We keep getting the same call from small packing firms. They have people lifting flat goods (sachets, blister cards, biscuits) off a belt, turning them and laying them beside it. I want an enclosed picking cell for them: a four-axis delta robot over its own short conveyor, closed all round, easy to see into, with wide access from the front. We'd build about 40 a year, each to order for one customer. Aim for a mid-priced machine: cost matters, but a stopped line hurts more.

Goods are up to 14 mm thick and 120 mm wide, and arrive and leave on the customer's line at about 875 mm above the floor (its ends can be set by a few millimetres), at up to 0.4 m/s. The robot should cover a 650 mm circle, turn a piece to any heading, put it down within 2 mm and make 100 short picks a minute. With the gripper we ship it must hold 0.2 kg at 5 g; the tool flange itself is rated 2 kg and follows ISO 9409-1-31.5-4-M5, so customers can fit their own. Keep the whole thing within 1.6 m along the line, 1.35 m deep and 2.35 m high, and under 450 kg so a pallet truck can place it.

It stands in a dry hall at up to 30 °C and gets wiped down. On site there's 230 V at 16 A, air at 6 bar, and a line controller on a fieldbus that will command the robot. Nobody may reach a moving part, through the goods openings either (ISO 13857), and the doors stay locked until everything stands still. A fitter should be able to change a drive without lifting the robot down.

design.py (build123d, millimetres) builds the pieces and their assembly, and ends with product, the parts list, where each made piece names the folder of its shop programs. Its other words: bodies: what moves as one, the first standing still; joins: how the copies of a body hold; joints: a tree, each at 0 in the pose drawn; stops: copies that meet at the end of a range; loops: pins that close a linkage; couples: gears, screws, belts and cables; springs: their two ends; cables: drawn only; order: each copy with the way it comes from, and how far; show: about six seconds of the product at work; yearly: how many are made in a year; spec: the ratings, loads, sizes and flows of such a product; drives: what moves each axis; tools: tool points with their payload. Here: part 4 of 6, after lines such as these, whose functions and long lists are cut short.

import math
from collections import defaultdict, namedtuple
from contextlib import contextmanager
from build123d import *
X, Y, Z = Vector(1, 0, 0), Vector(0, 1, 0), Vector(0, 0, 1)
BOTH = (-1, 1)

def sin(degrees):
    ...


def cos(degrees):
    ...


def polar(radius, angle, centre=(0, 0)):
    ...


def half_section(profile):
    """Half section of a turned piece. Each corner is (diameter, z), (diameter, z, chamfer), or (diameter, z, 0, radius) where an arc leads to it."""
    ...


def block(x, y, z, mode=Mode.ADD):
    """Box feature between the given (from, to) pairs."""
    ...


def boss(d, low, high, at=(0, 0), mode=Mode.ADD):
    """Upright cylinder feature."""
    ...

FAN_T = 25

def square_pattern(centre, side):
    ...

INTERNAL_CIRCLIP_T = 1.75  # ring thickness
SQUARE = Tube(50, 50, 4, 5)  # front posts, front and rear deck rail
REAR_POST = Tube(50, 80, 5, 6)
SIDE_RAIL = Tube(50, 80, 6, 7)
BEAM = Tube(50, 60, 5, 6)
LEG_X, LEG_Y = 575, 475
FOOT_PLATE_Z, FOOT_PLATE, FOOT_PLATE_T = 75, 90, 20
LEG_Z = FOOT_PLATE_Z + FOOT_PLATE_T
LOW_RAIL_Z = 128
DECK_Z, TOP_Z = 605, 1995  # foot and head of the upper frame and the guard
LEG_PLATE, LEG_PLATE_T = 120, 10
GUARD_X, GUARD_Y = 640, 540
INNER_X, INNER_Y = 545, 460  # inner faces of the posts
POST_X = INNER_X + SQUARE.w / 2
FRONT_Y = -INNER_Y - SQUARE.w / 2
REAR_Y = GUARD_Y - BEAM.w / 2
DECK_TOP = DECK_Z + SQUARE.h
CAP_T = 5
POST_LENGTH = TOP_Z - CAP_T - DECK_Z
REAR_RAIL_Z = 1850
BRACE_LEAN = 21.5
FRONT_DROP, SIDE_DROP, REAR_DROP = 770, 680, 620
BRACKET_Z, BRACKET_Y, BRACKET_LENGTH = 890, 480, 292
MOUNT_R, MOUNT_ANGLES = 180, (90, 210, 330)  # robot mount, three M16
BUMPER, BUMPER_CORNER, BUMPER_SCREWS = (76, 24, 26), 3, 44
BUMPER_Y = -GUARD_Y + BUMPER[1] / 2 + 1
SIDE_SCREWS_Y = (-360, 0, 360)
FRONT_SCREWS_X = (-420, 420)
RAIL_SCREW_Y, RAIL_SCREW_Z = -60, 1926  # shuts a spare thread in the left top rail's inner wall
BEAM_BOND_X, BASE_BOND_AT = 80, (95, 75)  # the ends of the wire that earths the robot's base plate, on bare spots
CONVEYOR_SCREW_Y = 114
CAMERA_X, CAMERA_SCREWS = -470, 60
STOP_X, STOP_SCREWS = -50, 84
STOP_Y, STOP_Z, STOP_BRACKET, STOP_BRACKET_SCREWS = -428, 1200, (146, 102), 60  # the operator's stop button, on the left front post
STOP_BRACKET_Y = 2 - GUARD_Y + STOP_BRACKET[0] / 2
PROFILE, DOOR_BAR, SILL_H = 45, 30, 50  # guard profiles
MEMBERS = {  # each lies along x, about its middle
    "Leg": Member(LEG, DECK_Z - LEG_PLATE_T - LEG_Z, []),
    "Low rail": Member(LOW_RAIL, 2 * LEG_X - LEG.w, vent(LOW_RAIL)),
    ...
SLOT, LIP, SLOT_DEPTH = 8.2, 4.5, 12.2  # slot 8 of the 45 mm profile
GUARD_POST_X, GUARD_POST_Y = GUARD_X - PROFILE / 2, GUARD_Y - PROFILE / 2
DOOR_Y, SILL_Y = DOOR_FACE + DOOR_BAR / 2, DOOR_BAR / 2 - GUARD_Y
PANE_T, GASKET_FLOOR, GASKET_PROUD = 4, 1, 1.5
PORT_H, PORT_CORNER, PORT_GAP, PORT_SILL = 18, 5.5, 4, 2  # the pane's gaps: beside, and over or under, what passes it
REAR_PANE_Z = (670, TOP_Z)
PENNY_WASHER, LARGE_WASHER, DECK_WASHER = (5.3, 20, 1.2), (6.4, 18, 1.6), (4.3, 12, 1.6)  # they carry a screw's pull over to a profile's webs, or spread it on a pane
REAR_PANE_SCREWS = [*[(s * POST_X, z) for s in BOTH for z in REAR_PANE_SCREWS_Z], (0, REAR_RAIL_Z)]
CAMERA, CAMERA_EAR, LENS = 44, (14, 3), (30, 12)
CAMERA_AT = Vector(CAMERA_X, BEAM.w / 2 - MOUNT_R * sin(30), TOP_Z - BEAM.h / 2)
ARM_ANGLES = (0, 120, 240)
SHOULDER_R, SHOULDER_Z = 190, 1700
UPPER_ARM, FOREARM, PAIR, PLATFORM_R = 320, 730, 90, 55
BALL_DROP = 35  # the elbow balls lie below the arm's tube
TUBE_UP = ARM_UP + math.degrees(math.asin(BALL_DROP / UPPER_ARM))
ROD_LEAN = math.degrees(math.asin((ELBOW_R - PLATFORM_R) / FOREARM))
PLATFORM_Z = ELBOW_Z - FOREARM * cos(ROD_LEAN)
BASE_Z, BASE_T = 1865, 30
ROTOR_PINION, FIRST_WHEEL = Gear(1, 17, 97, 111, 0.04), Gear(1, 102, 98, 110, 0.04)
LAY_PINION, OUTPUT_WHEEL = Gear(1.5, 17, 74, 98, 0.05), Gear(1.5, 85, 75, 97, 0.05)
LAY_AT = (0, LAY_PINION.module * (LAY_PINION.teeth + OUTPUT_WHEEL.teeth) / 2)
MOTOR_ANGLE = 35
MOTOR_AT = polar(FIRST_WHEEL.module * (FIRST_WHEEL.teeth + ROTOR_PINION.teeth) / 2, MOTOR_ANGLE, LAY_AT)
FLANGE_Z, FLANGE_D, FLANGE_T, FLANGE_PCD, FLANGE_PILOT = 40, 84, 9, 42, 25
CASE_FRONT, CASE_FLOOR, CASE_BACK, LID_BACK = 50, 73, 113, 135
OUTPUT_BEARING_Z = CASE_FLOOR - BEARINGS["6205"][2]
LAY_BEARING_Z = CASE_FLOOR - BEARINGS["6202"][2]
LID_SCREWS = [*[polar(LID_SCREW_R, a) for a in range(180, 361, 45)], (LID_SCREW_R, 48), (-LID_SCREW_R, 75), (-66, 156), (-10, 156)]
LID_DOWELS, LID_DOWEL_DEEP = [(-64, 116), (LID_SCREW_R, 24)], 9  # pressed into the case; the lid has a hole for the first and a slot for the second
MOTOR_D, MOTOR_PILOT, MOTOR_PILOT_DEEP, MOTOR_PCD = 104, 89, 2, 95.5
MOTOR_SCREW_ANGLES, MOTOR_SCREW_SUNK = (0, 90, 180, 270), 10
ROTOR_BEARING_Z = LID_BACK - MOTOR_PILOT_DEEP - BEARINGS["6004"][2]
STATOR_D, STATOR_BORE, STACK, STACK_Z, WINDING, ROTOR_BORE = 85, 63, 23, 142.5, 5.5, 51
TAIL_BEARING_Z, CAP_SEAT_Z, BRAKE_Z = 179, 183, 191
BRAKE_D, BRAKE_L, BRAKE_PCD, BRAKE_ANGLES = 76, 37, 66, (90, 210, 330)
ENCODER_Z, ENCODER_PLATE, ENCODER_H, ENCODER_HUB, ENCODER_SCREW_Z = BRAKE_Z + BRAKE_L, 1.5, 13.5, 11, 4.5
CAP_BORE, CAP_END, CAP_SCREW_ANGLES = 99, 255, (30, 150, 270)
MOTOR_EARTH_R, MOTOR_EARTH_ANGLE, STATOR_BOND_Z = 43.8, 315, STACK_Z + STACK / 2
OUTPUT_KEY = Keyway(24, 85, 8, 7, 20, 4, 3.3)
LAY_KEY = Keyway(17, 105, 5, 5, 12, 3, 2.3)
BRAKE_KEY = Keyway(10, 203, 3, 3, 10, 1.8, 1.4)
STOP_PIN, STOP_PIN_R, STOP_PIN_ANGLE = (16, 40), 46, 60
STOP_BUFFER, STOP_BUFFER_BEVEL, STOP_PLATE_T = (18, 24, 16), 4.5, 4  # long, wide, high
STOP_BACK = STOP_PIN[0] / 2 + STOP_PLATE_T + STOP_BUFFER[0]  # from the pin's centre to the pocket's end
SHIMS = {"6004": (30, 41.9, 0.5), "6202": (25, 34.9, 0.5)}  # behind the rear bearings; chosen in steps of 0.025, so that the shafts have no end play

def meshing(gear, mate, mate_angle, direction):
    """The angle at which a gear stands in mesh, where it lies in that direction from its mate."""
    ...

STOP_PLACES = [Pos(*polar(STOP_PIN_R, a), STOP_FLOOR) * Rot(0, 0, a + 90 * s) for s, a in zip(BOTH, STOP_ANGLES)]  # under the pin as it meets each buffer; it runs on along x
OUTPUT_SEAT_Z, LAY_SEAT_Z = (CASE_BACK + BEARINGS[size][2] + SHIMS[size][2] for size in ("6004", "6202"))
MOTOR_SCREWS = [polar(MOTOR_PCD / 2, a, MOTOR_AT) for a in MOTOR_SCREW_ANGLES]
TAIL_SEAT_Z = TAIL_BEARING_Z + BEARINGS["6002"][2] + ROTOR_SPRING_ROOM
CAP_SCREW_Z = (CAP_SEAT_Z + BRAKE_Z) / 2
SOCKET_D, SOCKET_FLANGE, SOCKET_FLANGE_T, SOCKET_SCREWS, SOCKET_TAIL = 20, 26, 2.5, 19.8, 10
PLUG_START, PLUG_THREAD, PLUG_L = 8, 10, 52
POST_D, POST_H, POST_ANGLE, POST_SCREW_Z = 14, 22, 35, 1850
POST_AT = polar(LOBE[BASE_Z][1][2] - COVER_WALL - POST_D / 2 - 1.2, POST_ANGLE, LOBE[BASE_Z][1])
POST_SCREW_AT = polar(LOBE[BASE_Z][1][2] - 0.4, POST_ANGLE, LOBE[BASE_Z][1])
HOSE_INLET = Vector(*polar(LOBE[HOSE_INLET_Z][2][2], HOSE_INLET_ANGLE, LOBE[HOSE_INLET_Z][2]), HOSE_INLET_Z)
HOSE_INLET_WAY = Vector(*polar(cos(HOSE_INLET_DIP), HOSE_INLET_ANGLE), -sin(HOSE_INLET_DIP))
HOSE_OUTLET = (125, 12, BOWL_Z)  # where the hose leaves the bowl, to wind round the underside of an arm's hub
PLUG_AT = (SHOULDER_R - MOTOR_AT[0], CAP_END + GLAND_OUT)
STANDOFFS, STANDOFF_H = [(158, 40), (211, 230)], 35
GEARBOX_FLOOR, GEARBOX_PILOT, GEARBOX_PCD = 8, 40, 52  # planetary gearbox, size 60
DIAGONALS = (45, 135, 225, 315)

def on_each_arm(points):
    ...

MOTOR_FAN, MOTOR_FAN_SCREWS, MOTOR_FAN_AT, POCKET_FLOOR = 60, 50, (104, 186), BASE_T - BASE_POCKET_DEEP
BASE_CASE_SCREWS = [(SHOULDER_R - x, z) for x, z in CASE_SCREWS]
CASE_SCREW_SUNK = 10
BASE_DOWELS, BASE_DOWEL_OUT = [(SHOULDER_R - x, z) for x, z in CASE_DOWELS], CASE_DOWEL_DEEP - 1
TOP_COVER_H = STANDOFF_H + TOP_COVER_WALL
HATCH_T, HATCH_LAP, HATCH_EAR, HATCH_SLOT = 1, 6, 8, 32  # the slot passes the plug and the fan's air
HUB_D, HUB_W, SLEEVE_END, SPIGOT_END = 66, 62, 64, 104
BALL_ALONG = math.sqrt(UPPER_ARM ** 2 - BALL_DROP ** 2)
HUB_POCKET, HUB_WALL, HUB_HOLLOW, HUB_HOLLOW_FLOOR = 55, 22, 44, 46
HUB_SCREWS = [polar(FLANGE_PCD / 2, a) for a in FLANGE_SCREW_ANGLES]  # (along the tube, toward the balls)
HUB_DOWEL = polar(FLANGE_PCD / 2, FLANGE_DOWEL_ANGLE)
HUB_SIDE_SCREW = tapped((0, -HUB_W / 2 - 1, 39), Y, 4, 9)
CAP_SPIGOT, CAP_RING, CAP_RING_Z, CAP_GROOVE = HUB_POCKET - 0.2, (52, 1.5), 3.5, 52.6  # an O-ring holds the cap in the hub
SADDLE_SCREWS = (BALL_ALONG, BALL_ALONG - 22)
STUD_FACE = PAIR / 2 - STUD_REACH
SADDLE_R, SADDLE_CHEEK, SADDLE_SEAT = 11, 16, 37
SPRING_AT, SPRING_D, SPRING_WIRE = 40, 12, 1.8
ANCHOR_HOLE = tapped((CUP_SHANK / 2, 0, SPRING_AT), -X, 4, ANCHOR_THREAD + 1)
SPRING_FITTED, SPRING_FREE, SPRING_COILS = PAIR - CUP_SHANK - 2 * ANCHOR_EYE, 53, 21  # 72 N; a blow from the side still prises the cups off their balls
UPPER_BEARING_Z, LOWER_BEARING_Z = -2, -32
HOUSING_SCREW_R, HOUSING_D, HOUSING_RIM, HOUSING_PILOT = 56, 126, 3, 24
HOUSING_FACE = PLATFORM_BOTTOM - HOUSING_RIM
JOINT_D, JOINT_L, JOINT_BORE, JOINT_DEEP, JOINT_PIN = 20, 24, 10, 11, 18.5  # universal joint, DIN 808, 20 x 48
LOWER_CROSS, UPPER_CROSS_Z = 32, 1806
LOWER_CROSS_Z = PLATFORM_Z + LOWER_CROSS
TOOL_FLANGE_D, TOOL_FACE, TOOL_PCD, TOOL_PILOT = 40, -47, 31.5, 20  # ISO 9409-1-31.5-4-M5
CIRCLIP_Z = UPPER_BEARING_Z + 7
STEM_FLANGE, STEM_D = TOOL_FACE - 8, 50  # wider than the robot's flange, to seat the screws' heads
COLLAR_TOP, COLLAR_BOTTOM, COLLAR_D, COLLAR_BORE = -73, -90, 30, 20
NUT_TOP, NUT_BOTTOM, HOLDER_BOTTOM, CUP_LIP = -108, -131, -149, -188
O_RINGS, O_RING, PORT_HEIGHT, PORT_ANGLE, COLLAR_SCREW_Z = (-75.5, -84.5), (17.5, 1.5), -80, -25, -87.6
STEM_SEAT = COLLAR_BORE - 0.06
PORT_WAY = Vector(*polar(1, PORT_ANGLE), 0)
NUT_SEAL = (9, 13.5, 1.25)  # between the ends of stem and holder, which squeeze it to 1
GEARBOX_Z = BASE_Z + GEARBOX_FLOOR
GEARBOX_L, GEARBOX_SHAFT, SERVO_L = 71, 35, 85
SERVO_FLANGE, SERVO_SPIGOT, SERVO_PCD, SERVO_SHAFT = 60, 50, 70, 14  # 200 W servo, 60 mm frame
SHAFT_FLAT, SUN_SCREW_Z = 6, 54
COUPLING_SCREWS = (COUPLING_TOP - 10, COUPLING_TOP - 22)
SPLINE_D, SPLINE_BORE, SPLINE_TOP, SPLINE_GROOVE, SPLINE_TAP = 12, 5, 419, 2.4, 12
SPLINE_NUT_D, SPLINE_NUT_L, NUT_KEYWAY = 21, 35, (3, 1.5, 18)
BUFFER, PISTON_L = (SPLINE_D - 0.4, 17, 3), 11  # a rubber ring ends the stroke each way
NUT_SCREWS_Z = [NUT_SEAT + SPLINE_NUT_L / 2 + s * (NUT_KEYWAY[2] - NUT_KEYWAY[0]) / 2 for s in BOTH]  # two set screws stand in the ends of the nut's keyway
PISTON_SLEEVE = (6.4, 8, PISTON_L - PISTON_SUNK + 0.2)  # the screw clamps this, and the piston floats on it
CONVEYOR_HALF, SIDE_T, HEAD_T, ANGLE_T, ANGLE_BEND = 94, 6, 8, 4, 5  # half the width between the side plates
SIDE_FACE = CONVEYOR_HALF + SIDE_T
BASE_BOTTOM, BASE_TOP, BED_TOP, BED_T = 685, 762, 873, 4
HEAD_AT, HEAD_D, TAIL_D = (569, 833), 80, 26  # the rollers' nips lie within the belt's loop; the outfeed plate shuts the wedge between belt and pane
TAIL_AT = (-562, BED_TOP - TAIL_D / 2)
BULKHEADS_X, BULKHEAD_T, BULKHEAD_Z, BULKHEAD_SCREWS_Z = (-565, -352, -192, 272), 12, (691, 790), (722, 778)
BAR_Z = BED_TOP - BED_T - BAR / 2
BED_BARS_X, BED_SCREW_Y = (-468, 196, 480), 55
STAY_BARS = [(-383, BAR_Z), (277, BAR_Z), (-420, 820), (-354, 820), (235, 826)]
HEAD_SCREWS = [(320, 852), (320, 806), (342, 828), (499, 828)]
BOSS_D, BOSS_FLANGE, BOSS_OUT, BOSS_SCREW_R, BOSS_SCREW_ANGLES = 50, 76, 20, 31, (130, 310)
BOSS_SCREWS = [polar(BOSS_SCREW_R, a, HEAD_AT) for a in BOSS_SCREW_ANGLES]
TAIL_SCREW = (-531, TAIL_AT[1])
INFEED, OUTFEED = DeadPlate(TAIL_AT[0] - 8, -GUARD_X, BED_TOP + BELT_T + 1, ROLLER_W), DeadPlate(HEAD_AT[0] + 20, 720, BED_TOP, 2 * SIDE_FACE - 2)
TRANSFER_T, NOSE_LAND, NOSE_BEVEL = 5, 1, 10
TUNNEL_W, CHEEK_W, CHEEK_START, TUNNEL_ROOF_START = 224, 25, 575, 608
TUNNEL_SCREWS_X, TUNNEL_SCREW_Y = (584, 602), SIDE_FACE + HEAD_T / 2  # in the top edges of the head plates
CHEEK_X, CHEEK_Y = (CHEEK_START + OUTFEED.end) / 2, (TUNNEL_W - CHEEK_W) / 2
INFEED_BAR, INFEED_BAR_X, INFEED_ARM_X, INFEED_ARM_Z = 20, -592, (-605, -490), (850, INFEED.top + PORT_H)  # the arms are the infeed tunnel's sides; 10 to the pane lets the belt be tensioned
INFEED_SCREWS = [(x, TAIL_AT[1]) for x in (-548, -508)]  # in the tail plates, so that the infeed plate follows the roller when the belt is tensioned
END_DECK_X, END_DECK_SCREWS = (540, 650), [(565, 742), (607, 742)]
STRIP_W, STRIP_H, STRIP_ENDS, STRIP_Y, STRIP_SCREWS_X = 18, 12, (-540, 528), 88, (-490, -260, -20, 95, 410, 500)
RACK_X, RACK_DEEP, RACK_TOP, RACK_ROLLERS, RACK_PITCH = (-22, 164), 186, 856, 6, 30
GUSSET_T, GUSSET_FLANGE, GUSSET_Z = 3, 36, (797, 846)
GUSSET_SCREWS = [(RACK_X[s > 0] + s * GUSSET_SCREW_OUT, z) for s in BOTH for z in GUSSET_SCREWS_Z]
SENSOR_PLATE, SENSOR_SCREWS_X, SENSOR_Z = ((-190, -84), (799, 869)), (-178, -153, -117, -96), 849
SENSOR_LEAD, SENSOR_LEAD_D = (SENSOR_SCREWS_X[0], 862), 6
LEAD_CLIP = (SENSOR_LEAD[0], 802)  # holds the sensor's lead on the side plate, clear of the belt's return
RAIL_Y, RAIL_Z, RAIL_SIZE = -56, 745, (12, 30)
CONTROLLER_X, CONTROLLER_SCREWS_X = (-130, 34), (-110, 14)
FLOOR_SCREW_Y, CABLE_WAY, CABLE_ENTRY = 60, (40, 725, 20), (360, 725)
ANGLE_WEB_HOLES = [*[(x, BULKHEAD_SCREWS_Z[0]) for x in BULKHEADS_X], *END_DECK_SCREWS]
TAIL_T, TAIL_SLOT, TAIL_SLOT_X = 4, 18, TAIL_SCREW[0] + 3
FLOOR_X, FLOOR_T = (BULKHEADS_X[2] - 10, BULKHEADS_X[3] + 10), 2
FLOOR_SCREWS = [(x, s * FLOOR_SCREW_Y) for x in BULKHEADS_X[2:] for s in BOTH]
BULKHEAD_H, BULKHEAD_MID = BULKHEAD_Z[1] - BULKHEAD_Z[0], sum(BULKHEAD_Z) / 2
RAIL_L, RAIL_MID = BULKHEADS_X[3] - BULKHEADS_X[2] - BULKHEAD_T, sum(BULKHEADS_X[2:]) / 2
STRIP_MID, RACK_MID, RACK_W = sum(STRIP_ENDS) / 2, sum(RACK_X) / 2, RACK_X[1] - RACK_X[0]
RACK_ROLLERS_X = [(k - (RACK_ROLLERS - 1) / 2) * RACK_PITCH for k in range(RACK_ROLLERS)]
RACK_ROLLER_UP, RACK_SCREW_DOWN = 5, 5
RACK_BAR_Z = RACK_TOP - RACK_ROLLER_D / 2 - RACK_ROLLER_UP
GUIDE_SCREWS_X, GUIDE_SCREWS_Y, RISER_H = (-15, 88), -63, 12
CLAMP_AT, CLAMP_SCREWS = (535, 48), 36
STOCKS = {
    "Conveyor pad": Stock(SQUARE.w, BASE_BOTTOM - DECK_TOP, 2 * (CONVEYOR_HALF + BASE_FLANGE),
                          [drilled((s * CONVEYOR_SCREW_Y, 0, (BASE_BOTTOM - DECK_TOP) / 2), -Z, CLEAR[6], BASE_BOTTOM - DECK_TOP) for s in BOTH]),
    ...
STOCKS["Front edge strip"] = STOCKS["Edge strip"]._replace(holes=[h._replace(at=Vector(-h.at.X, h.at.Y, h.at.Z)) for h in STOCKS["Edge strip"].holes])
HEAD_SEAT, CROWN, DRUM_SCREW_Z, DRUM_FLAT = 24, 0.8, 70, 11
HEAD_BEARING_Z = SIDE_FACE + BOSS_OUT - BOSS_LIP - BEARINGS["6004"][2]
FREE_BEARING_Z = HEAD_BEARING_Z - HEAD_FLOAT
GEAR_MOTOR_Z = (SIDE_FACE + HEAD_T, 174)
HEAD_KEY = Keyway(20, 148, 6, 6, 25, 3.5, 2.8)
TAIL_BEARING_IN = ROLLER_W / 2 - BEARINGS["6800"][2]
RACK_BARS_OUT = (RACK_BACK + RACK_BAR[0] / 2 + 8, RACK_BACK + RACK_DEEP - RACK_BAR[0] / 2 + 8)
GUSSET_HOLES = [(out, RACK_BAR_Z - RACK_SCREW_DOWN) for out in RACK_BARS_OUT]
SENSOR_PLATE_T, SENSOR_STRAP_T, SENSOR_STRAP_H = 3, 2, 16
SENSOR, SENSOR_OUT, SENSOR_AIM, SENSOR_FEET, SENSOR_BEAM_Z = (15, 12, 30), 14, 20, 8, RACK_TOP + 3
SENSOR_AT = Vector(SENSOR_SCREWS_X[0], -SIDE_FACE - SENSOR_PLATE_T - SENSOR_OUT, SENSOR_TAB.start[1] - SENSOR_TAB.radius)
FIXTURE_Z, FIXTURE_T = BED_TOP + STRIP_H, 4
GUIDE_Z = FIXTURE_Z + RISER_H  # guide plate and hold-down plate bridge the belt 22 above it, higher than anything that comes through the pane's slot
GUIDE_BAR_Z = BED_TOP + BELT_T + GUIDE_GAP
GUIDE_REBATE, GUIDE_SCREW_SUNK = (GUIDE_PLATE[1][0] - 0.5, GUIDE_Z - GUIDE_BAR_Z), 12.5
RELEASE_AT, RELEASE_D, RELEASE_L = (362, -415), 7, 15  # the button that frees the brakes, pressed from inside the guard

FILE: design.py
def make_clinch_stud():
    with BuildPart() as stud:
        revolve(half_section([(0, 0), (4, 0), (4, 12, 0.5), (0, 12)]), axis=Axis.Z)
    return stud.part


def make_release_button():
    with BuildPart() as button:
        boss(9.5, -10, 0)
        boss(RELEASE_D, 0, 7)
        boss(4, 7, 12)
        for s in BOTH:
            block((s * 1.5, s * 3), (-0.3, 0.3), (-RELEASE_L, -10))
    return button.part


def make_toothed_washer():
    with BuildPart() as washer:  # DIN 6797 A 4.3
        with BuildSketch():
            Circle(4)
            Circle(2.15, mode=Mode.SUBTRACT)
            with PolarLocations(4, 8):
                Rectangle(2, 1.2, mode=Mode.SUBTRACT)
        extrude(amount=0.5)
    return washer.part


def make_earth_tag():
    with BuildPart() as tag:
        with BuildSketch():
            Circle(4.5)
            Rectangle(14, 4, align=(Align.MAX, Align.CENTER))
            Circle(2.15, mode=Mode.SUBTRACT)
        extrude(amount=1)
    return tag.part


# ======================================================================== where each copy stands, and the order in which it goes in
PLACES, BODIES, JOINS, SCREW_SIZES = defaultdict(list), defaultdict(list, frame=[]), [], {}
STEP_LISTS = [[]]
HERE = Location()


def facing(at, z, x=None):
    """A place whose own z (and x) point the given ways."""
    z = Vector(z)
    return Plane(Vector(at), x_dir=x if x is not None else X if abs(z.X) < 0.9 else Y, z_dir=z).location


def point_in(frame, at):
    return [round(v, 4) for v in (frame * Pos(Vector(at))).position]


def way_in(frame, way):
    return [round(v, 6) for v in (frame * Pos(Vector(way))).position - frame.position]


def stand(piece, place, body="frame"):
    PLACES[piece].append(place)
    name = f"{piece}-{len(PLACES[piece])}"
    BODIES[body].append(name)
    return name


def step(names, way=None, travel=60, on=HERE, **how):
    """way: where the copies come from, or a list of the straight moves that would take them out again."""
    route = {} if way is None else {"path": [way_in(on, move) for move in way]} if isinstance(way, list) else {"from": way_in(on, way), "travel": travel}
    STEP_LISTS[-1].append({"put": list(names), **route, **how})


def put(piece, place=HERE, way=None, travel=60, body="frame", on=HERE, **how):
    """Stands one copy, or a list of copies that don't touch, in the frame 'on'; they come from 'way'."""
    names = [stand(piece, on * p, body) for p in (place if isinstance(place, list) else [place])]
    step(names, way, travel, on, **how)
    return names if isinstance(place, list) else names[0]


def put_unit(parts, place, way, travel, on=HERE):
    """The (piece, body) parts of one bought unit, in one step."""
    names = [stand(piece, on * place, body) for piece, body in parts]
    step(names, way, travel, on)
    return names


@contextmanager
def group(name, way, travel, on=HERE):
    STEP_LISTS.append([])
    yield
    steps = STEP_LISTS.pop()
    STEP_LISTS[-1].append({"group": name, "steps": steps})
    step(["@" + name], way, travel, on)


def screws(kind, d, length, points, way, body="frame", on=HERE, travel=None):
    """Screws whose heads bear at the points and look along way."""
    piece = f"{kind} screw M{d}x{length}"
    SCREW_SIZES[piece] = ({"Cap": "ISO4762", "Button": "ISO7380", "Countersunk": "ISO10642", "Set": "ISO4026"}[kind], d, length)
    return put(piece, [facing(p, way) for p in points], way, travel or length + 6, body, on)


def screws_on_washers(washer, thickness, d, length, points, way, body="frame", on=HERE):
    put(washer, [facing(p, way) for p in points], way, 20, body, on)
    screws("Button", d, length, [Vector(p) + way * thickness for p in points], way, body, on)


def join(how, name, *others):
    # Dowels, spring pins and inner rings are drawn at the nominal size of their seats; their press comes from m6, the pin's spring and k5
    JOINS.extend([name, other, how] for other in others)


def rivet_nuts(profile, d, points, way, body="frame", on=HERE):
    join("crimp", profile, *put(f"Rivet nut M{d}", [facing(p, way) for p in points], way, 20, body, on))


def earth_tag(place):
    put("Toothed washer", HERE, Z, 20, on=place)
    put("Earth tag", Pos(0, 0, 0.5), Z, 20, on=place)


def earth_screw(place):
    earth_tag(place)
    screws("Button", 4, 8, [(0, 0, 1.5)], Z, on=place)


def bearing(size, place, way, travel, inner_body, outer_body, on=HERE):
    return put_unit([(f"Bearing {size} inner", inner_body), (f"Bearing {size} outer", outer_body)], place, way, travel, on)


def lay_frame():
    upright = lambda x, y, z, name: Pos(x, y, z + MEMBERS[name].length / 2) * Rot(0, -90, 0)
    legs, plates, posts = {}, {}, {}
    corners = [(sx, sy) for sy in BOTH for sx in BOTH]

    def leg(sx, sy, way):
        legs[sx, sy] = put("Leg", upright(sx * LEG_X, sy * LEG_Y, LEG_Z, "Leg"), way)

    def low_rail(name, place, way):
        return put(name, Pos(0, 0, LOW_RAIL_Z) * place, way)

    leg(-1, -1, None)
    front = low_rail("Low rail", Pos(0, -LEG_Y), X)
    leg(1, -1, X)
    sides = [low_rail("Low side rail", Pos(sx * LEG_X, 0) * Rot(0, 0, 90), Y) for sx in BOTH]
    for sx in BOTH:
        leg(sx, 1, Y)
    rear = low_rail("Low rail", Pos(0, LEG_Y), Y)
    for sx, sy in corners:
        join("weld", legs[sx, sy], front if sy < 0 else rear, sides[sx > 0])
        join("weld", legs[sx, sy], put("Foot plate", Pos(sx * LEG_X, sy * LEG_Y, FOOT_PLATE_Z), -Z))
        plates[sx, sy] = put("Leg plate", Pos(sx * (GUARD_X - LEG_PLATE / 2), sy * (GUARD_Y - LEG_PLATE / 2), DECK_Z - LEG_PLATE_T) * Rot(0, 0, 180 * (sy > 0)), Z)
        join("weld", legs[sx, sy], plates[sx, sy])
    for sx, sy in corners:
        name, y = ("Front post", FRONT_Y) if sy < 0 else ("Rear post", INNER_Y + REAR_POST.h / 2)
        posts[sx, sy] = put(name, facing((sx * POST_X, y, DECK_Z + POST_LENGTH / 2), Y if sy > 0 else -Y, Z), Z)
        join("weld", posts[sx, sy], plates[sx, sy], put(f"{name} cap", Pos(sx * POST_X, y, TOP_Z - CAP_T), Z))
    deck = DECK_Z + SQUARE.h / 2
    join("weld", put("Front deck rail", Pos(0, FRONT_Y, deck), -Y), posts[-1, -1], posts[1, -1])
    join("weld", put("Rear deck rail", Pos(0, REAR_Y, deck), Y), posts[-1, 1], posts[1, 1])
    top = {}
    for sx in BOTH:
        outward = Rot(0, 0, -90 * sx)
        join("weld", put("Side deck rail", Pos(sx * POST_X, 0, deck) * outward, X * sx), posts[sx, -1], posts[sx, 1])
        top[sx] = put("Right top rail" if sx > 0 else "Left top rail", Pos(sx * POST_X, 0, TOP_Z - SIDE_RAIL.h / 2) * outward, X * sx)
        join("weld", top[sx], posts[sx, -1], posts[sx, 1])
    beam_z = TOP_Z - BEAM.h / 2
    front = put("Front top rail", Pos(0, FRONT_Y, beam_z), -Y)
    rear = put("Rear rail", Pos(0, REAR_Y, REAR_RAIL_Z), Y)
    for sx in BOTH:
        join("weld", front, posts[sx, -1])
        join("weld", rear, posts[sx, 1])

    def brace(name, tip, inward, rail, post):
        along, across = inward * sin(BRACE_LEAN) + Z * cos(BRACE_LEAN), Z * sin(BRACE_LEAN) - inward * cos(BRACE_LEAN)
        join("weld", put(name, facing(tip, along.cross(across), along), (inward - Z).normalized(), 90), rail, post)

    for sx in BOTH:
        brace("Front brace", (sx * INNER_X, FRONT_Y, TOP_Z - BEAM.h - FRONT_DROP), X * -sx, front, posts[sx, -1])
        brace("Rear brace", (sx * INNER_X, REAR_Y, REAR_RAIL_Z - BEAM.h / 2 - REAR_DROP), X * -sx, rear, posts[sx, 1])
        for sy in BOTH:
            brace("Side brace", (sx * POST_X, sy * INNER_Y, TOP_Z - SIDE_RAIL.h - SIDE_DROP), Y * -sy, top[sx], posts[sx, sy])
    beams = [put("Front beam", Pos(0, -MOUNT_R * sin(30), beam_z), Z), put("Rear beam", Pos(0, MOUNT_R, beam_z), Z)]
    for beam in beams:
        join("weld", beam, top[-1], top[1])
    for a in MOUNT_ANGLES:
        join("weld", put("Robot pad", Pos(*polar(MOUNT_R, a), BASE_Z + BASE_T), -Z), beams[a == 90])
    arm = put("Bracket arm", Pos(BRACKET_LENGTH / 2 - INNER_X, BRACKET_Y, BRACKET_Z), X)
    join("weld", arm, posts[-1, 1], put("Bracket cap", facing((BRACKET_LENGTH - INNER_X, BRACKET_Y, BRACKET_Z), X, Y), X))
    for sx, sy in corners:
        at = Pos(sx * LEG_X, sy * LEG_Y)
        with group(f"foot {sx} {sy}", -Z, 80):
            put_unit([("Levelling foot", "frame"), ("Foot rubber", "frame")], at, None, 0)
            put("Lock nut", at * Pos(0, 0, FOOT_PLATE_Z - 10), Z, 90)
        x, y, z = sx * (GUARD_X - LEG_PLATE / 2), -sy * BUMPER_Y, DECK_Z - LEG_PLATE_T - BUMPER[2]
        put("Bumper", Pos(x, y, z), Y * sy)
        screws("Cap", 5, 25, [(x + s * BUMPER_SCREWS / 2, y, z + 9) for s in BOTH], -Z)
    screws("Button", 6, 10, [(-INNER_X, RAIL_SCREW_Y, RAIL_SCREW_Z)], X)


def arm_frame(k):
    """x out along arm k, y along its shoulder axis."""
    return Rot(0, 0, ARM_ANGLES[k - 1])


def drive_frame(k):
    return arm_frame(k) * facing((SHOULDER_R, 0, SHOULDER_Z), Y, -X)


def tube_frame(k):
    return arm_frame(k) * Pos(SHOULDER_R, 0, SHOULDER_Z) * Rot(0, 90 - TUBE_UP, 0)


def rod_frame(k, side):
    return arm_frame(k) * Pos(PLATFORM_R, side * PAIR / 2, PLATFORM_Z) * Rot(0, ROD_LEAN, 0)


def rod_body(k, side):
    return f"rod {k}{'a' if side < 0 else 'b'}"


def key_place(key):
    return Pos(key.shaft / 2 - key.depth, 0, key.z)


def lay_gear_unit(k):
    on, arm, lay, rotor = drive_frame(k), f"arm {k}", f"layshaft {k}", f"rotor {k}"
    output_angle = 180 - TUBE_UP
    lay_angle = meshing(LAY_PINION, OUTPUT_WHEEL, output_angle, 90)
    output, layshaft = Rot(0, 0, output_angle), Pos(*LAY_AT) * Rot(0, 0, lay_angle)
    motor = Pos(*MOTOR_AT)
    spin = motor * Rot(0, 0, meshing(ROTOR_PINION, FIRST_WHEEL, lay_angle, MOTOR_ANGLE))
    with group(f"gear unit {k}", -Y, 40, on):
        case = put("Gear case", on=on)
        front = bearing("6205", Pos(0, 0, OUTPUT_BEARING_Z), Z, 70, arm, "frame", on)
        lay_front = bearing("6202", layshaft * Pos(0, 0, LAY_BEARING_Z), Z, 70, lay, "frame", on)
        join("press", case, front[1], lay_front[1], put("Shaft seal", Pos(0, 0, CASE_FRONT), -Z, 20, on=on))
        for end, place in enumerate(STOP_PLACES, 1):
            with group(f"buffer {k} {end}", Z, 70, on):
                buffer = put("Stop buffer", facing((STOP_BACK, 0, 0), Y, Z), on=on * place)
                join("glue", buffer, case, put("Stop plate", facing((STOP_PIN[0] / 2, 0, STOP_BUFFER[2] / 2), X, Y), -X, 20, on=on * place))
        shaft = put("Output shaft", output, -Z, 100, arm, on)
        put("Key 8x7x20", key_place(OUTPUT_KEY), [X * 10, Z * 70], body=arm, on=on * output)
        with group(f"output wheel {k}", Z, 80, on):
            wheel = put("Output wheel", output, body=arm, on=on)
            join("glue", wheel, put("Stop pin", Pos(*polar(STOP_PIN_R, STOP_PIN_ANGLE), OUTPUT_WHEEL.z1 - STOP_PIN[1]), -Z, 30, arm, on * output))  # driven in flush, with retaining compound
        join("press", shaft, front[0], wheel)
        join("press", shaft, bearing("6004", Pos(0, 0, CASE_BACK), Z, 20, arm, "frame", on)[0])
        with group(f"layshaft {k}", Z, 70, on):
            pinion = put("Layshaft", layshaft, body=lay, on=on)
            put("Key 5x5x12", key_place(LAY_KEY), X, 10, lay, on * layshaft)
            join("press", pinion, lay_front[0], put("First wheel", layshaft, Z, 40, lay, on))
            join("press", pinion, bearing("6202", layshaft * Pos(0, 0, CASE_BACK), Z, 20, lay, "frame", on)[0])
        join("press", case, put("End cap", Pos(*LAY_AT, CASE_FRONT), -Z, 20, on=on))
        join("press", case, *put("Dowel 4x16", [Pos(*p, CASE_BACK - 8) for p in LID_DOWELS], Z, 20, on=on))
        with group(f"motor {k}", Z, 40, on):
            lid = put("Gear lid", on=on)
            put("Output shim", Pos(0, 0, OUTPUT_SEAT_Z - SHIMS["6004"][2]), -Z, 20, on=on)
            put("Layshaft shim", Pos(*LAY_AT, LAY_SEAT_Z - SHIMS["6202"][2]), -Z, 20, on=on)
            join("snap", lid, put("Bore circlip", motor * Pos(0, 0, ROTOR_BEARING_Z - INTERNAL_CIRCLIP_T), -Z, 20, on=on))
            nose = bearing("6004", spin * Pos(0, 0, ROTOR_BEARING_Z), Z, 20, rotor, "frame", on)
            join("press", lid, nose[1])
            spindle = put("Rotor shaft", spin, Z, 50, rotor, on)
            join("glue", spindle, put("Motor rotor", spin * Pos(0, 0, STACK_Z), Z, 120, rotor, on))
            join("press", spindle, nose[0], bearing("6002", spin * Pos(0, 0, TAIL_BEARING_Z), Z, 70, rotor, "frame", on)[0])
            with group(f"stator {k}", Z, 120, on):
                housing = put("Motor housing", motor, on=on)
                put("Rotor spring", motor * Pos(0, 0, TAIL_SEAT_Z), -Z, 70, on=on)
                join("glue", housing, put_unit([("Motor stator", "frame"), ("Motor windings", "frame")], motor * Pos(0, 0, STACK_Z), -Z, 50, on)[0])
                screws("Set", 4, 8, [(-STATOR_D / 2 - 8, 0, STATOR_BOND_Z)], -X, on=on * motor)
                earth_screw(on * motor * Pos(*polar(MOTOR_EARTH_R, MOTOR_EARTH_ANGLE), BRAKE_Z) * Rot(0, 0, MOTOR_EARTH_ANGLE - 90))
            screws("Cap", 4, 20, [(*p, CASE_BACK + MOTOR_SCREW_SUNK) for p in MOTOR_SCREWS], -Z, on=on)
            put("Key 3x3x10", key_place(BRAKE_KEY), X, 10, rotor, on * spin)
            step([stand("Brake", on * motor * Pos(0, 0, BRAKE_Z)), stand("Brake disc", on * spin * Pos(0, 0, BRAKE_Z), rotor)], Z, 60, on)
            put_unit([("Encoder", "frame"), ("Encoder hub", rotor)], motor * Pos(0, 0, ENCODER_Z), Z, 30, on)
            screws("Set", 3, 4, [(8, 0, ENCODER_Z + ENCODER_SCREW_Z)], X, rotor, on * motor, 50)
            screws("Cap", 4, 50, [(*polar(BRAKE_PCD / 2, a, MOTOR_AT), ENCODER_Z + ENCODER_PLATE) for a in BRAKE_ANGLES], Z, on=on)
            with group(f"motor cap {k}", Z, 80, on):
                put("Motor cap", motor, on=on)
                put("Motor gland", motor * Pos(0, 0, CAP_END), Z, 20, on=on)
            for a in CAP_SCREW_ANGLES:
                screws("Button", 4, 8, [(*polar(MOTOR_D / 2, a, MOTOR_AT), CAP_SCREW_Z)], (*polar(1, a), 0), on=on)
        screws("Cap", 4, 30, [(*p, LID_BACK) for p in LID_SCREWS], Z, on=on)
    on = arm_frame(k)
    screws("Cap", 8, 35, [(*p, BASE_Z + BASE_T - CASE_SCREW_SUNK) for p in BASE_CASE_SCREWS], Z, on=on)
    put("Motor socket", Pos(*PLUG_AT, BASE_Z + BASE_T), Z, 30, on=on)
    screws("Button", 3, 8, [(*p, BASE_Z + BASE_T + SOCKET_FLANGE_T) for p in square_pattern(PLUG_AT, SOCKET_SCREWS)], Z, on=on)
    put("Cover post", Pos(*POST_AT, BASE_Z) * Rot(0, 0, POST_ANGLE), -Z, 20, on=on)
    screws("Button", 5, 35, [(*POST_AT, BASE_Z + BASE_T)], Z, on=on)
    put("Standoff M5x35", [Pos(*p, BASE_Z + BASE_T) for p in STANDOFFS], Z, 20, on=on)
    put("Motor fan", Pos(*MOTOR_FAN_AT, BASE_Z + POCKET_FLOOR), Z, 40, on=on)
    screws("Cap", 4, 30, [(*p, BASE_Z + POCKET_FLOOR + FAN_T) for p in square_pattern(MOTOR_FAN_AT, MOTOR_FAN_SCREWS)], Z, on=on)


def lay_robot_base():
    with group("robot", -Z, 170):
        plate = put("Base plate", Pos(0, 0, BASE_Z))
        join("press", plate, *put("Dowel 6x20", [Pos(*p, BASE_Z - BASE_DOWEL_OUT) for p in on_each_arm(BASE_DOWELS)], -Z, 20))
        put_unit([("Gearbox", "frame"), ("Gearbox output", "drive"), ("Gearbox input", "rotor 4")], Pos(0, 0, GEARBOX_Z), Z, 70)
        screws("Cap", 5, 16, [(*polar(GEARBOX_PCD / 2, a), BASE_Z) for a in DIAGONALS], -Z)
        put_unit([("Servo motor", "frame"), ("Servo shaft", "rotor 4")], Pos(0, 0, GEARBOX_Z + GEARBOX_L), Z, 40)
        screws("Set", 6, 6, [(SHAFT_FLAT + 6, 0, GEARBOX_Z + SUN_SCREW_Z)], X, "rotor 4", travel=40)
        screws("Cap", 5, 16, [(*polar(SERVO_PCD / 2, a), GEARBOX_Z + GEARBOX_L + 7) for a in DIAGONALS], Z)
        put("Drive coupling", Pos(0, 0, UPPER_CROSS_Z), -Z, 40, "drive")
        screws("Set", 5, 8, [(14, 0, UPPER_CROSS_Z + z) for z in COUPLING_SCREWS], X, "drive")
        for k in (1, 2, 3):
            lay_gear_unit(k)
        earth_screw(facing((*BASE_BOND_AT, BASE_Z + BASE_T), Z, Y))
        put("Top cover", Pos(0, 0, BASE_Z + BASE_T), Z, 150)
    SCREW_SIZES["Cap screw M16x70"] = ("ISO4762", 16, 70)
    put("Cap screw M16x70", [Pos(*polar(MOUNT_R, a), TOP_Z - BEAM.h + BEAM.wall) for a in MOUNT_ANGLES], Z, 140)
    earth_screw(facing((BEAM_BOND_X, CAMERA_AT.Y, CAMERA_AT.Z), Y, X))
    for k in (1, 2, 3):
        on = arm_frame(k) * Pos(0, 0, BASE_Z + BASE_T)
        put("Motor plug", Pos(*PLUG_AT, PLUG_START), Z, 40, on=on)
        put("Cover hatch", Pos(0, 0, TOP_COVER_H), X, 220, on=on)
        screws("Button", 5, 10, [(*p, TOP_COVER_H + HATCH_T) for p in STANDOFFS], Z, on=on)

def lay_telescope():
    top, bottom = Pos(0, 0, UPPER_CROSS_Z), Pos(0, 0, LOWER_CROSS_Z)
    hanging, crosswise = Rot(180, 0, 0), Rot(0, 0, 90)

    def universal_joint(centre, outer, inner, bodies, way):
        names = [stand("Joint fork", centre * outer, bodies[0]), stand("Joint cross", centre, bodies[1]), stand("Joint fork", centre * crosswise * inner, bodies[2])]
        step(names, way, 20)
        cross_pin(centre * crosswise * inner, bodies[2], names[2])
        return names[0]

    with group("telescope", -Z, 30):
        shaft = stand("Spline shaft", bottom * crosswise, "spline")
        step([shaft, stand("Spline nut", top * hanging, "telescope")])
        for z, way in ((JOINT_L, -Z), (SPLINE_TOP - BUFFER[2], Z)):
            join("press", shaft, put("Telescope buffer", bottom * Pos(0, 0, z), way, 20, "spline"))
        put("Guide piston", bottom, Z, 20, "spline")
        put("Piston sleeve", bottom * Pos(0, 0, SPLINE_TOP), Z, 20, "spline")
        screws("Cap", 6, 12, [(0, 0, LOWER_CROSS_Z + SPLINE_TOP + PISTON_SLEEVE[2])], Z, "spline")
        with group("telescope tube", Z, 340):
            tube = put("Telescope tube", top * hanging, body="telescope")
            join("glue", tube, put("Nut housing", top * hanging, -Z, 30, "telescope"), put("Tube plug", top * crosswise * hanging, Z, 30, "telescope"))
        screws("Set", 3, 4, [(SPLINE_NUT_D / 2 - NUT_KEYWAY[1] + 4, 0, z) for z in NUT_SCREWS_Z], X, "telescope", top * hanging)
        upper = universal_joint(top, HERE, hanging, ("drive", "upper cross", "telescope"), Z)
        lower = universal_joint(bottom, hanging, HERE, ("tool", "lower cross", "spline"), -Z)
    cross_pin(top, "drive", upper)
    return lower


def cross_pin(fork_place, body, fork):
    join("press", fork, put("Spring pin 4x20", facing((-JOINT_D / 2, 0, JOINT_PIN), X), X, 28, body, fork_place))


def lay_lower_cover():
    cover = put("Lower cover", Pos(0, 0, BASE_Z), -Z, 700)
    for k in (1, 2, 3):
        screws("Button", 4, 12, [(*POST_SCREW_AT, POST_SCREW_Z)], (*polar(1, POST_ANGLE), 0), on=arm_frame(k))
    join("press", cover, put("Hose sleeve", Plane(HOSE_INLET, z_dir=HOSE_INLET_WAY).location, HOSE_INLET_WAY, 20, on=arm_frame(3)), put("Hose sleeve", facing(HOSE_OUTLET, -Z), -Z, 20))


def lay_arm(k):
    on, arm = tube_frame(k), f"arm {k}"
    with group(f"upper arm {k}", [-Y * 14, -Z * 300], 0, arm_frame(k)):
        hub = put("Arm hub", body=arm, on=on)
        join("press", hub, put("Dowel 5x16", facing((HUB_DOWEL[1], FLANGE_Z - 9, HUB_DOWEL[0]), Y), Y, 20, arm, on))
        screws("Button", 4, 8, [HUB_SIDE_SCREW.at], -Y, arm, on)
        tube = put("Arm tube", HERE, Z, 60, arm, on)
        join("glue", tube, hub, put("Elbow plug", HERE, Z, 60, arm, on))
        put("Elbow saddle", HERE, X, 30, arm, on)
        screws("Cap", 5, 20, [(SADDLE_SEAT, 0, z) for z in SADDLE_SCREWS], X, arm, on)
        for s in BOTH:
            put("Ball stud", facing((BALL_DROP, s * STUD_FACE, BALL_ALONG), Y * s, X), Y * s, 20, arm, on)
    screws("Cap", 6, 30, [(x, FLANGE_Z - HUB_WALL, z) for z, x in HUB_SCREWS], -Y, arm, on, 400)
    with group(f"hub cap {k}", -Y, 12, on):
        mouth = on * facing((0, -HUB_W / 2 - 1, 0), Y)
        cap = put("Hub cap", mouth, body=arm)
        join("press", put("Cap O-ring", Pos(0, 0, CAP_RING_Z), Z, 12, arm, mouth), cap, hub)


def lay_platform(lower_fork):
    on = Pos(0, 0, PLATFORM_Z)
    with group("platform", -Z, 30):
        plate = put("Platform", on, body="platform")
        for a in ARM_ANGLES:
            for s in BOTH:
                put("Ball stud", facing((PLATFORM_R, s * STUD_FACE, 0), Y * s, Z), Y * s, 14, "platform", on * Rot(0, 0, a))
        with group("spindle", -Z, 40):  # a sleeve through the housing's bore backs the lower bearing's inner ring while the spindle is pressed in
            housing = put("Spindle housing", on, body="platform")
            lower = bearing("6902", Pos(0, 0, LOWER_BEARING_Z), -Z, 20, "tool", "platform", on)
            join("press", housing, lower[1])
            spindle = put("Tool spindle", on, -Z, 70, "tool")
            join("press", spindle, lower[0])
        screws("Cap", 5, 12, [(*polar(HOUSING_SCREW_R, a), HOUSING_FACE) for a in ARM_ANGLES], -Z, "platform", on)
        upper = bearing("6902", Pos(0, 0, UPPER_BEARING_Z), Z, 30, "tool", "platform", on)  # pressed on both rings at once, with tool flange and housing on a stepped anvil
        join("press", plate, upper[1])
        join("press", spindle, upper[0])
        join("snap", spindle, put("Circlip", on * Pos(0, 0, CIRCLIP_Z), Z, 20, "tool"))
        join("press", spindle, put("Dowel 5x12", on * Pos(TOOL_PCD / 2, 0, TOOL_FACE - 6), -Z, 20, "tool"))
        put("Tool stem", on, -Z, 20, "tool")
        screws("Button", 5, 16, [(*polar(TOOL_PCD / 2, a), STEM_FLANGE) for a in DIAGONALS], -Z, "tool", on)
        put("O-ring", [on * Pos(0, 0, z) for z in O_RINGS], -Z, 50, "tool")
        put("Inlet collar", on, -Z, 60, "tool")
        screws("Set", 3, 4, [Z * COLLAR_SCREW_Z - PORT_WAY * (STEM_SEAT / 2 + 4)], -PORT_WAY, "tool", on)
        put("Hose nipple", facing(Z * PORT_HEIGHT + PORT_WAY * COLLAR_D / 2, PORT_WAY, Z), PORT_WAY, 10, "tool", on)
        put("Coupling nut", on, -Z, 20, "tool")
        put("Flat seal", on * Pos(0, 0, (NUT_TOP + NUT_BOTTOM - NUT_SEAL[2]) / 2), -Z, 20, "tool")
        put("Cup holder", on, -Z, 20, "tool")
        put_unit([("Cup fitting", "tool"), ("Suction cup", "tool")], on * Pos(0, 0, HOLDER_BOTTOM), -Z, 20)
    cross_pin(Pos(0, 0, LOWER_CROSS_Z) * Rot(180, 0, 0), "tool", lower_fork)


SPRINGS = []
ROD_CLIPS, ARM_CLIPS = ((450, 110), (170, 110)), ((125, 55), (240, 110))  # how far along its tube a hose clip sits, and its angle


def lay_forearm(k):
    for side in BOTH:
        on, body = rod_frame(k, side), rod_body(k, side)
        with group(body, Y * side, 12, on):
            rod = put("Forearm rod", body=body, on=on)
            for z, way in ((0, Z), (FOREARM, -Z)):
                end = facing((0, 0, z), way, Y * -side)
                cup = put("Ball cup", end, -way, 40, body, on)
                join("glue", rod, cup)
                join("press", cup, put("Cup liner", facing((0, 0, 0), X), X, 20, body, on * end))
                put("Spring anchor", facing(ANCHOR_HOLE.at, X, Z), X, 12, body, on * end)
    on = rod_frame(k, -1)
    for z in (SPRING_AT, FOREARM - SPRING_AT):
        ends = [(0, (PAIR + s * SPRING_FITTED) / 2, z) for s in BOTH]
        spring = put("Rod spring", facing(ends[0], Y), X, 20, rod_body(k, -1), on)
        SPRINGS.append({"copy": spring, "from": [rod_body(k, -1), point_in(on, ends[0])], "to": [rod_body(k, 1), point_in(on, ends[1])]})


def lay_hose_clips():
    for z, angle in ROD_CLIPS:
        join("clamp", "Forearm rod-2", put("Rod hose clip", Pos(0, 0, z) * Rot(0, 0, angle), body=rod_body(1, 1), on=rod_frame(1, 1), in_place="tied"))
    for z, angle in ARM_CLIPS:
        join("clamp", "Arm tube-1", put("Arm hose clip", Pos(0, 0, z) * Rot(0, 0, angle), body="arm 1", on=tube_frame(1), in_place="tied"))


POST_CABLES_Y, RAIL_CABLES_Z, SWITCH_CABLES_Z = 477, TOP_Z - BEAM.h - 10, TOP_Z - BEAM.h / 2  # the middle of each pair of cables


def lay_cable_clips():
    for member, way, along, places in (("Rear post-2", -X, Z, [(INNER_X, POST_CABLES_Y, z) for z in (800, 1130, 1460, 1790)]),
                                       ("Right top rail-1", -X, Y, [(INNER_X, y, RAIL_CABLES_Z) for y in (330, 60, -200)]),
                                       ("Rear deck rail-1", Y, X, [(x, GUARD_Y, DECK_Z + SQUARE.h / 2) for x in (120, 370)]),
                                       ("Front top rail-1", Y, X, [(x, -INNER_Y, SWITCH_CABLES_Z) for x in (80, 270)])):
        join("glue", member, *put("Cable clip", [facing(at, way, along) for at in places], way, 20))


def upright_plate(side, inner, thickness):
    """Where a flat-drawn plate stands whose inner face is that far from the belt's middle."""
    return Pos(0, -inner if side < 0 else inner + thickness, 0) * Rot(90, 0, 0)


def lay_conveyor():
    across = Rot(0, 0, 90)
    head, tail = (facing((at[0], 0, at[1]), Y, X) for at in (HEAD_AT, TAIL_AT))
    beside = lambda points, side, y: [(x, side * y, z) for x, z in points]
    bars = [*[(x, BAR_Z) for x in BED_BARS_X[:-1]], *STAY_BARS]

    def close_side(side):
        screws("Button", 6, 16, beside([(x, BULKHEAD_SCREWS_Z[1]) for x in BULKHEADS_X] + bars, side, SIDE_FACE), Y * side)
        put("Tail plate", upright_plate(side, SIDE_FACE, TAIL_T), Y * side)
        screws("Button", 5, 12, beside([TAIL_AT], side, SIDE_FACE + TAIL_T), Y * side)
        screws("Cap", 6, 12, beside([TAIL_SCREW], side, SIDE_FACE + TAIL_T), Y * side)
        head_plate(side)

    def head_plate(side):
        with group(f"head plate {side}", Y * side, 90):
            put("Head plate", upright_plate(side, SIDE_FACE, HEAD_T))
            out = facing((HEAD_AT[0], 0, HEAD_AT[1]), Y * side, (cos(BOSS_SCREW_ANGLES[0]), 0, sin(BOSS_SCREW_ANGLES[0])))
            housing = put("Bearing boss" if side < 0 else "Rear bearing boss", out, Y * -side, 30)
            if side < 0:
                rings = bearing("6004", Pos(0, 0, HEAD_BEARING_Z), -Z, 40, "head roller", "frame", out)
                join("press", housing, rings[1])
                join("press", "Head shaft-1", rings[0])
                screws("Button", 6, 16, beside(BOSS_SCREWS, side, SIDE_FACE + HEAD_T), -Y)
        screws("Button", 6, 16, beside(HEAD_SCREWS, side, SIDE_FACE + HEAD_T), Y * side)
        screws("Button", 6, 25, beside([(BED_BARS_X[-1], BAR_Z)], side, SIDE_FACE + HEAD_T), Y * side)

    put("Conveyor pad", [Pos(s * POST_X, 0, (DECK_TOP + BASE_BOTTOM) / 2) * across for s in BOTH], Z)
    with group("conveyor", X, 1400):
        angle = put("Rear base angle", upright_plate(1, CONVEYOR_HALF, ANGLE_T))
        join("snap", angle, put("Conveyor grommet", facing((CABLE_ENTRY[0], CONVEYOR_HALF + ANGLE_T, CABLE_ENTRY[1]), Y), Y, 20))
        bulkheads = put("Bulkhead", [Pos(x, 0, BULKHEAD_MID) * across for x in BULKHEADS_X], -Y)
        join("press", bulkheads[-1], put("Cable sleeve", facing((BULKHEADS_X[-1] + BULKHEAD_T / 2, *CABLE_WAY[:2]), X), X, 20))
        put("End deck", Pos(0, 0, BASE_TOP - ANGLE_T), -Y)
        with group("controller", Z, 60):
            put("Controller rail", Pos(RAIL_MID, RAIL_Y, RAIL_Z))
            put_unit([("Speed controller", "frame"), ("Controller terminals", "frame")], Pos(0, RAIL_Y - RAIL_SIZE[0] / 2, RAIL_Z), -Y, 20)
            screws("Button", 4, 20, [(x, RAIL_Y + RAIL_SIZE[0] / 2, RAIL_Z) for x in CONTROLLER_SCREWS_X], Y)
        for s, x in zip(BOTH, BULKHEADS_X[2:]):
            screws("Cap", 6, 25, [(x + s * BULKHEAD_T / 2, RAIL_Y, RAIL_Z)], X * s)
        put("Front base angle", upright_plate(-1, CONVEYOR_HALF, ANGLE_T), -Y)
        for side in BOTH:
            screws("Button", 6, 16, beside(ANGLE_WEB_HOLES, side, CONVEYOR_HALF + ANGLE_T), Y * side)
            put("Nut M6", [facing(p, Y * -side) for p in beside(END_DECK_SCREWS, side, CONVEYOR_HALF - ANGLE_T)], Y * -side, 15)
        put("Conveyor floor", Pos(0, 0, BULKHEAD_Z[0] - FLOOR_T), -Z)
        screws("Button", 5, 12, [(*p, BULKHEAD_Z[0] - FLOOR_T) for p in FLOOR_SCREWS], -Z)
        put("Rear side plate", upright_plate(1, CONVEYOR_HALF, SIDE_T), Y)
        put("Bed bar", [Pos(x, 0, BAR_Z) * across for x in BED_BARS_X], -Y)
        put("Stay bar", [Pos(x, 0, z) * across for x, z in STAY_BARS], -Y)
        put("Slider bed", Pos(0, 0, BED_TOP - BED_T), Z)
        screws("Countersunk", 4, 12, [(x, s * BED_SCREW_Y, BED_TOP) for x in BED_BARS_X for s in BOTH], Z)
        with group("tail roller", -X, 50):
            roller = put("Tail roller", tail, body="tail roller")
            axle = put("Tail axle", tail, Y, 200)
            for s in BOTH:
                rings = bearing("6800", facing((0, 0, s * TAIL_BEARING_IN), Z * s), Z * s, 30, "frame", "tail roller", tail)
                join("press", axle, rings[0])
                join("press", roller, rings[1])
        put("Belt", Rot(90, 0, 0), -Y, 200)
        with group("head roller", -Y, 300):
            put("Head shaft", head, body="head roller")
            put("Head drum", head, -Y, 220, "head roller")
            screws("Set", 8, 20, [(DRUM_FLAT + 20, 0, s * DRUM_SCREW_Z) for s in BOTH], X, "head roller", head)
            join("press", "Head shaft-1", bearing("6004", Pos(0, 0, FREE_BEARING_Z), Z, 80, "head roller", "frame", head)[0])
        close_side(1)
        with group("front side", -Y, 60):
            plate = put("Front side plate", upright_plate(-1, CONVEYOR_HALF, SIDE_T))
            join("glue", plate, put("Cable clip", facing((LEAD_CLIP[0], -CONVEYOR_HALF, LEAD_CLIP[1]), Y, Z), Y, 20))
        close_side(-1)
        put("Key 6x6x25", key_place(HEAD_KEY), X, 10, "head roller", head)
        put_unit([("Gear motor", "frame"), ("Gear motor shaft", "head roller")], head, Y, 80)
        screws("Cap", 6, 80, beside(BOSS_SCREWS, 1, GEAR_MOTOR_Z[1]), Y)
        strip_z = BED_TOP + STRIP_H / 2
        put("Front edge strip", Pos(STRIP_MID, STRIP_W / 2 - SIDE_FACE, strip_z) * Rot(0, 0, 180), Z)
        put("Edge strip", Pos(STRIP_MID, SIDE_FACE - STRIP_W / 2, strip_z), Z)
        screws("Countersunk", 4, 16, [(x, s * STRIP_Y, FIXTURE_Z) for s in BOTH for x in STRIP_SCREWS_X[:6 if s < 0 else 2]], Z)
        put("Guide riser", Pos(sum(STRIP_SCREWS_X[2:4]) / 2, SIDE_FACE - STRIP_W / 2, FIXTURE_Z + RISER_H / 2), Z)
        with group("guide", Z, 60):
            put("Guide plate", Pos(0, 0, GUIDE_Z))
            put("Guide bar", Pos(0, 0, GUIDE_BAR_Z), -Z)
            screws("Cap", 4, 12, [(x, GUIDE_SCREWS_Y, GUIDE_BAR_Z + GUIDE_SCREW_SUNK) for x in GUIDE_SCREWS_X], -Z, travel=30)
        screws("Button", 4, 35, [(x, STRIP_Y, GUIDE_Z + FIXTURE_T) for x in STRIP_SCREWS_X[2:4]], Z)
        put("Hold-down riser", Pos(sum(STRIP_SCREWS_X[4:]) / 2, SIDE_FACE - STRIP_W / 2, FIXTURE_Z + RISER_H / 2), Z)
        put("Hold-down plate", Pos(0, 0, GUIDE_Z), Z)
        screws("Button", 4, 35, [(x, STRIP_Y, GUIDE_Z + FIXTURE_T) for x in STRIP_SCREWS_X[4:]], Z)
        put("Clamp block", Pos(*CLAMP_AT, GUIDE_Z + FIXTURE_T + STOCKS["Clamp block"].h / 2), Z)
        screws("Button", 4, 20, [(CLAMP_AT[0] + s * CLAMP_SCREWS / 2, CLAMP_AT[1], GUIDE_Z + FIXTURE_T + STOCKS["Clamp block"].h) for s in BOTH], Z)
        strap_face = SIDE_FACE + SENSOR_PLATE_T + SENSOR_STRAP_T
        put("Sensor plate", upright_plate(-1, SIDE_FACE, SENSOR_PLATE_T), -Y)
        join("press", plate, put("Lead sleeve", facing((SENSOR_LEAD[0], -SIDE_FACE - SENSOR_PLATE_T, SENSOR_LEAD[1]), -Y), -Y, 20))
        put("Sensor strap", upright_plate(-1, SIDE_FACE + SENSOR_PLATE_T, SENSOR_STRAP_T), -Y)
        screws("Button", 5, 12, beside([(x, SENSOR_Z) for x in SENSOR_SCREWS_X], -1, strap_face), -Y)
        aimed = Pos(SENSOR_AT) * Rot(0, 0, -SENSOR_AIM)
        put("Photo sensor", aimed, -Y)
        screws("Button", 3, 8, [(s * SENSOR_FEET / 2, 0, -SENSOR_STRAP_T) for s in BOTH], -Z, on=aimed)
    screws("Cap", 6, 40, [(s * POST_X, k * CONVEYOR_SCREW_Y, BASE_BOTTOM + ANGLE_T) for s in BOTH for k in BOTH], Z)
    with group("rack", -Y, 30):
        put("Rack bar", Pos(RACK_MID, -SIDE_FACE - RACK_BARS_OUT[1], RACK_BAR_Z))
        put("Rack roller", [facing((RACK_MID + x, -SIDE_FACE - sum(RACK_BARS_OUT) / 2, RACK_BAR_Z + RACK_ROLLER_UP), Y) for x in RACK_ROLLERS_X], Y, 20)
        put("Rack bar", Pos(RACK_MID, -SIDE_FACE - RACK_BARS_OUT[0], RACK_BAR_Z) * Rot(0, 0, 180), Y, 20)
        for s in BOTH:
            put("Left gusset" if s < 0 else "Right gusset", facing((RACK_X[s > 0] + GUSSET_T * (s > 0), -SIDE_FACE, 0), -X, -Y), X * s)
            screws("Button", 4, 12, [(RACK_X[s > 0] + s * GUSSET_T, -SIDE_FACE - out, z) for out, z in GUSSET_HOLES], X * s)
    screws("Button", 5, 10, beside(GUSSET_SCREWS, -1, SIDE_FACE + GUSSET_T), -Y)


def lay_transfers():
    across, arm_face = Rot(0, 0, 90), SIDE_FACE + TAIL_T
    with group("infeed", Z, 40):
        bar = put("Infeed bar", Pos(INFEED_BAR_X, 0, INFEED.top - TRANSFER_T - INFEED_BAR / 2) * across)
        arms = [put("Infeed arm", upright_plate(s, arm_face, TRANSFER_T), Y * s) for s in BOTH]
        join("glue", bar, put("Infeed plate", Pos(INFEED.nose, 0, INFEED.top) * across, Z), *arms)
        join("glue", put("Infeed roof", Pos(sum(INFEED_ARM_X) / 2, 0, INFEED_ARM_Z[1] + TRANSFER_T / 2), Z), *arms)
    for s in BOTH:
        screws("Button", 4, 8, [(x, s * (arm_face + TRANSFER_T), z) for x, z in INFEED_SCREWS], Y * s)
    with group("tunnel", Z, 40):
        floor = put("Outfeed plate", Pos(OUTFEED.nose, 0, OUTFEED.top) * Rot(0, 0, -90))
        cheeks = put("Tunnel cheek", [Pos(CHEEK_X, s * CHEEK_Y, OUTFEED.top + PORT_H / 2) * Rot(90 - 90 * s, 0, 0) for s in BOTH], Z)
        join("glue", floor, *cheeks)
        join("glue", put("Tunnel roof", Pos((TUNNEL_ROOF_START + OUTFEED.end) / 2, 0, OUTFEED.top + PORT_H + TRANSFER_T / 2) * across, Z), *cheeks)
    screws("Button", 4, 25, [(x, s * TUNNEL_SCREW_Y, OUTFEED.top + PORT_H) for x in TUNNEL_SCREWS_X for s in BOTH], Z)


def glaze(pane, gasket, place, way, travel, body="frame", on=HERE):
    with group(f"{pane} {len(PLACES[pane]) + 1}", way, travel, on):
        put(pane, place, body=body, on=on)
        put(gasket, place, body=body, on=on, in_place="wound")


def lay_guard():
    """Panes close three sides; the front is left to the doors."""
    middle, rails_z = (DECK_Z + TOP_Z) / 2, (DECK_Z + PROFILE / 2, TOP_Z - PROFILE / 2)
    for sx in BOTH:
        x = sx * GUARD_POST_X
        with group(f"guard side {sx}", X * sx, 130):
            put("Guard side rail", Pos(x, 0, rails_z[0]) * Rot(0, 0, -90 * sx))
            glaze("Side pane" if sx < 0 else "Right side pane", "Side gasket", facing((x, 0, middle), X, Y), Z, 20)
            put("Guard side rail", Pos(x, 0, rails_z[1]) * Rot(0, 0, -90 * sx), Z, 20)
            for sy in BOTH:
                screws("Button", 8, 25, [(x, sy * (GUARD_Y - PROFILE + LIP), z) for z in rails_z], Y * sy)
                put("Guard post", facing((x, sy * GUARD_POST_Y, middle), Y, Z), Z, TOP_Z - DECK_Z + 10)
        screws("Button", 6, 40, [(sx * (GUARD_X - SLOT_DEPTH), y, z) for y in SIDE_SCREWS_Y for z in rails_z], X * sx)
    sill_z, lintel_z = DECK_Z + SILL_H / 2, TOP_Z - DOOR_BAR / 2
    for name, z in (("Guard sill", sill_z), ("Guard lintel", lintel_z)):
        with group(name.lower(), -Y, 60):
            rivet_nuts(put(name, Pos(0, SILL_Y, z)), 5, [(x, SILL_Y + DOOR_BAR / 2, z) for x in FRONT_SCREWS_X], Y)
    screws("Cap", 5, 12, [(x, -INNER_Y - rail.w + rail.wall, z) for x in FRONT_SCREWS_X for rail, z in ((SQUARE, sill_z), (BEAM, lintel_z))], Y, travel=70)
    screws("Button", 5, 35, [(0, -GUARD_Y, lintel_z)], -Y)
    rail_top = REAR_RAIL_Z + BEAM.h / 2 + DOOR_BAR
    put("Guard rear rail", facing((0, REAR_Y, rail_top - DOOR_BAR / 2), Y, -X), Z)
    screws_on_washers("Penny washer", PENNY_WASHER[2], 5, 40, [(x, REAR_Y, rail_top) for x in FRONT_SCREWS_X], Z)
    put("Rear pane", Pos(0, GUARD_Y + PANE_T, sum(REAR_PANE_Z) / 2) * Rot(90, 0, 0), Y)
    screws_on_washers("Penny washer", PENNY_WASHER[2], 5, 12, [(x, GUARD_Y + PANE_T, z) for x, z in REAR_PANE_SCREWS], Y)
    put_unit([("Stop box", "frame"), ("Stop button", "frame")], facing((STOP_X, GUARD_Y, DECK_Z + SQUARE.h / 2), Y), Y, 30)
    screws("Button", 4, 8, [(STOP_X + s * STOP_SCREWS / 2, GUARD_Y + 3, DECK_Z + SQUARE.h / 2) for s in BOTH], Y)
    post_slot = [(-GUARD_POST_Y, STOP_Z + s * STOP_BRACKET_SCREWS / 2) for s in BOTH]
    for y, z in post_slot:
        put("Slot nut", facing((LIP - GUARD_X, y, z), -X, Z), Z, TOP_Z - z + 20)
    put("Stop bracket", facing((-GUARD_X, STOP_BRACKET_Y, STOP_Z), -X, Y), -X, 30)
    screws("Button", 5, 16, [(-GUARD_X - CAP_T, y, z) for y, z in post_slot], -X)
    put_unit([("Stop box", "frame"), ("Stop button", "frame")], facing((-GUARD_X - CAP_T, STOP_Y, STOP_Z), -X, Z), -X, 30)
    screws("Button", 4, 8, [(-GUARD_X - CAP_T - 3, STOP_Y, STOP_Z + s * STOP_SCREWS / 2) for s in BOTH], -X)
    put("Camera", Pos(CAMERA_AT), Y, 30)
    screws("Button", 5, 10, [CAMERA_AT + X * s * CAMERA_SCREWS / 2 + Y * CAMERA_EAR[1] for s in BOTH], Y)
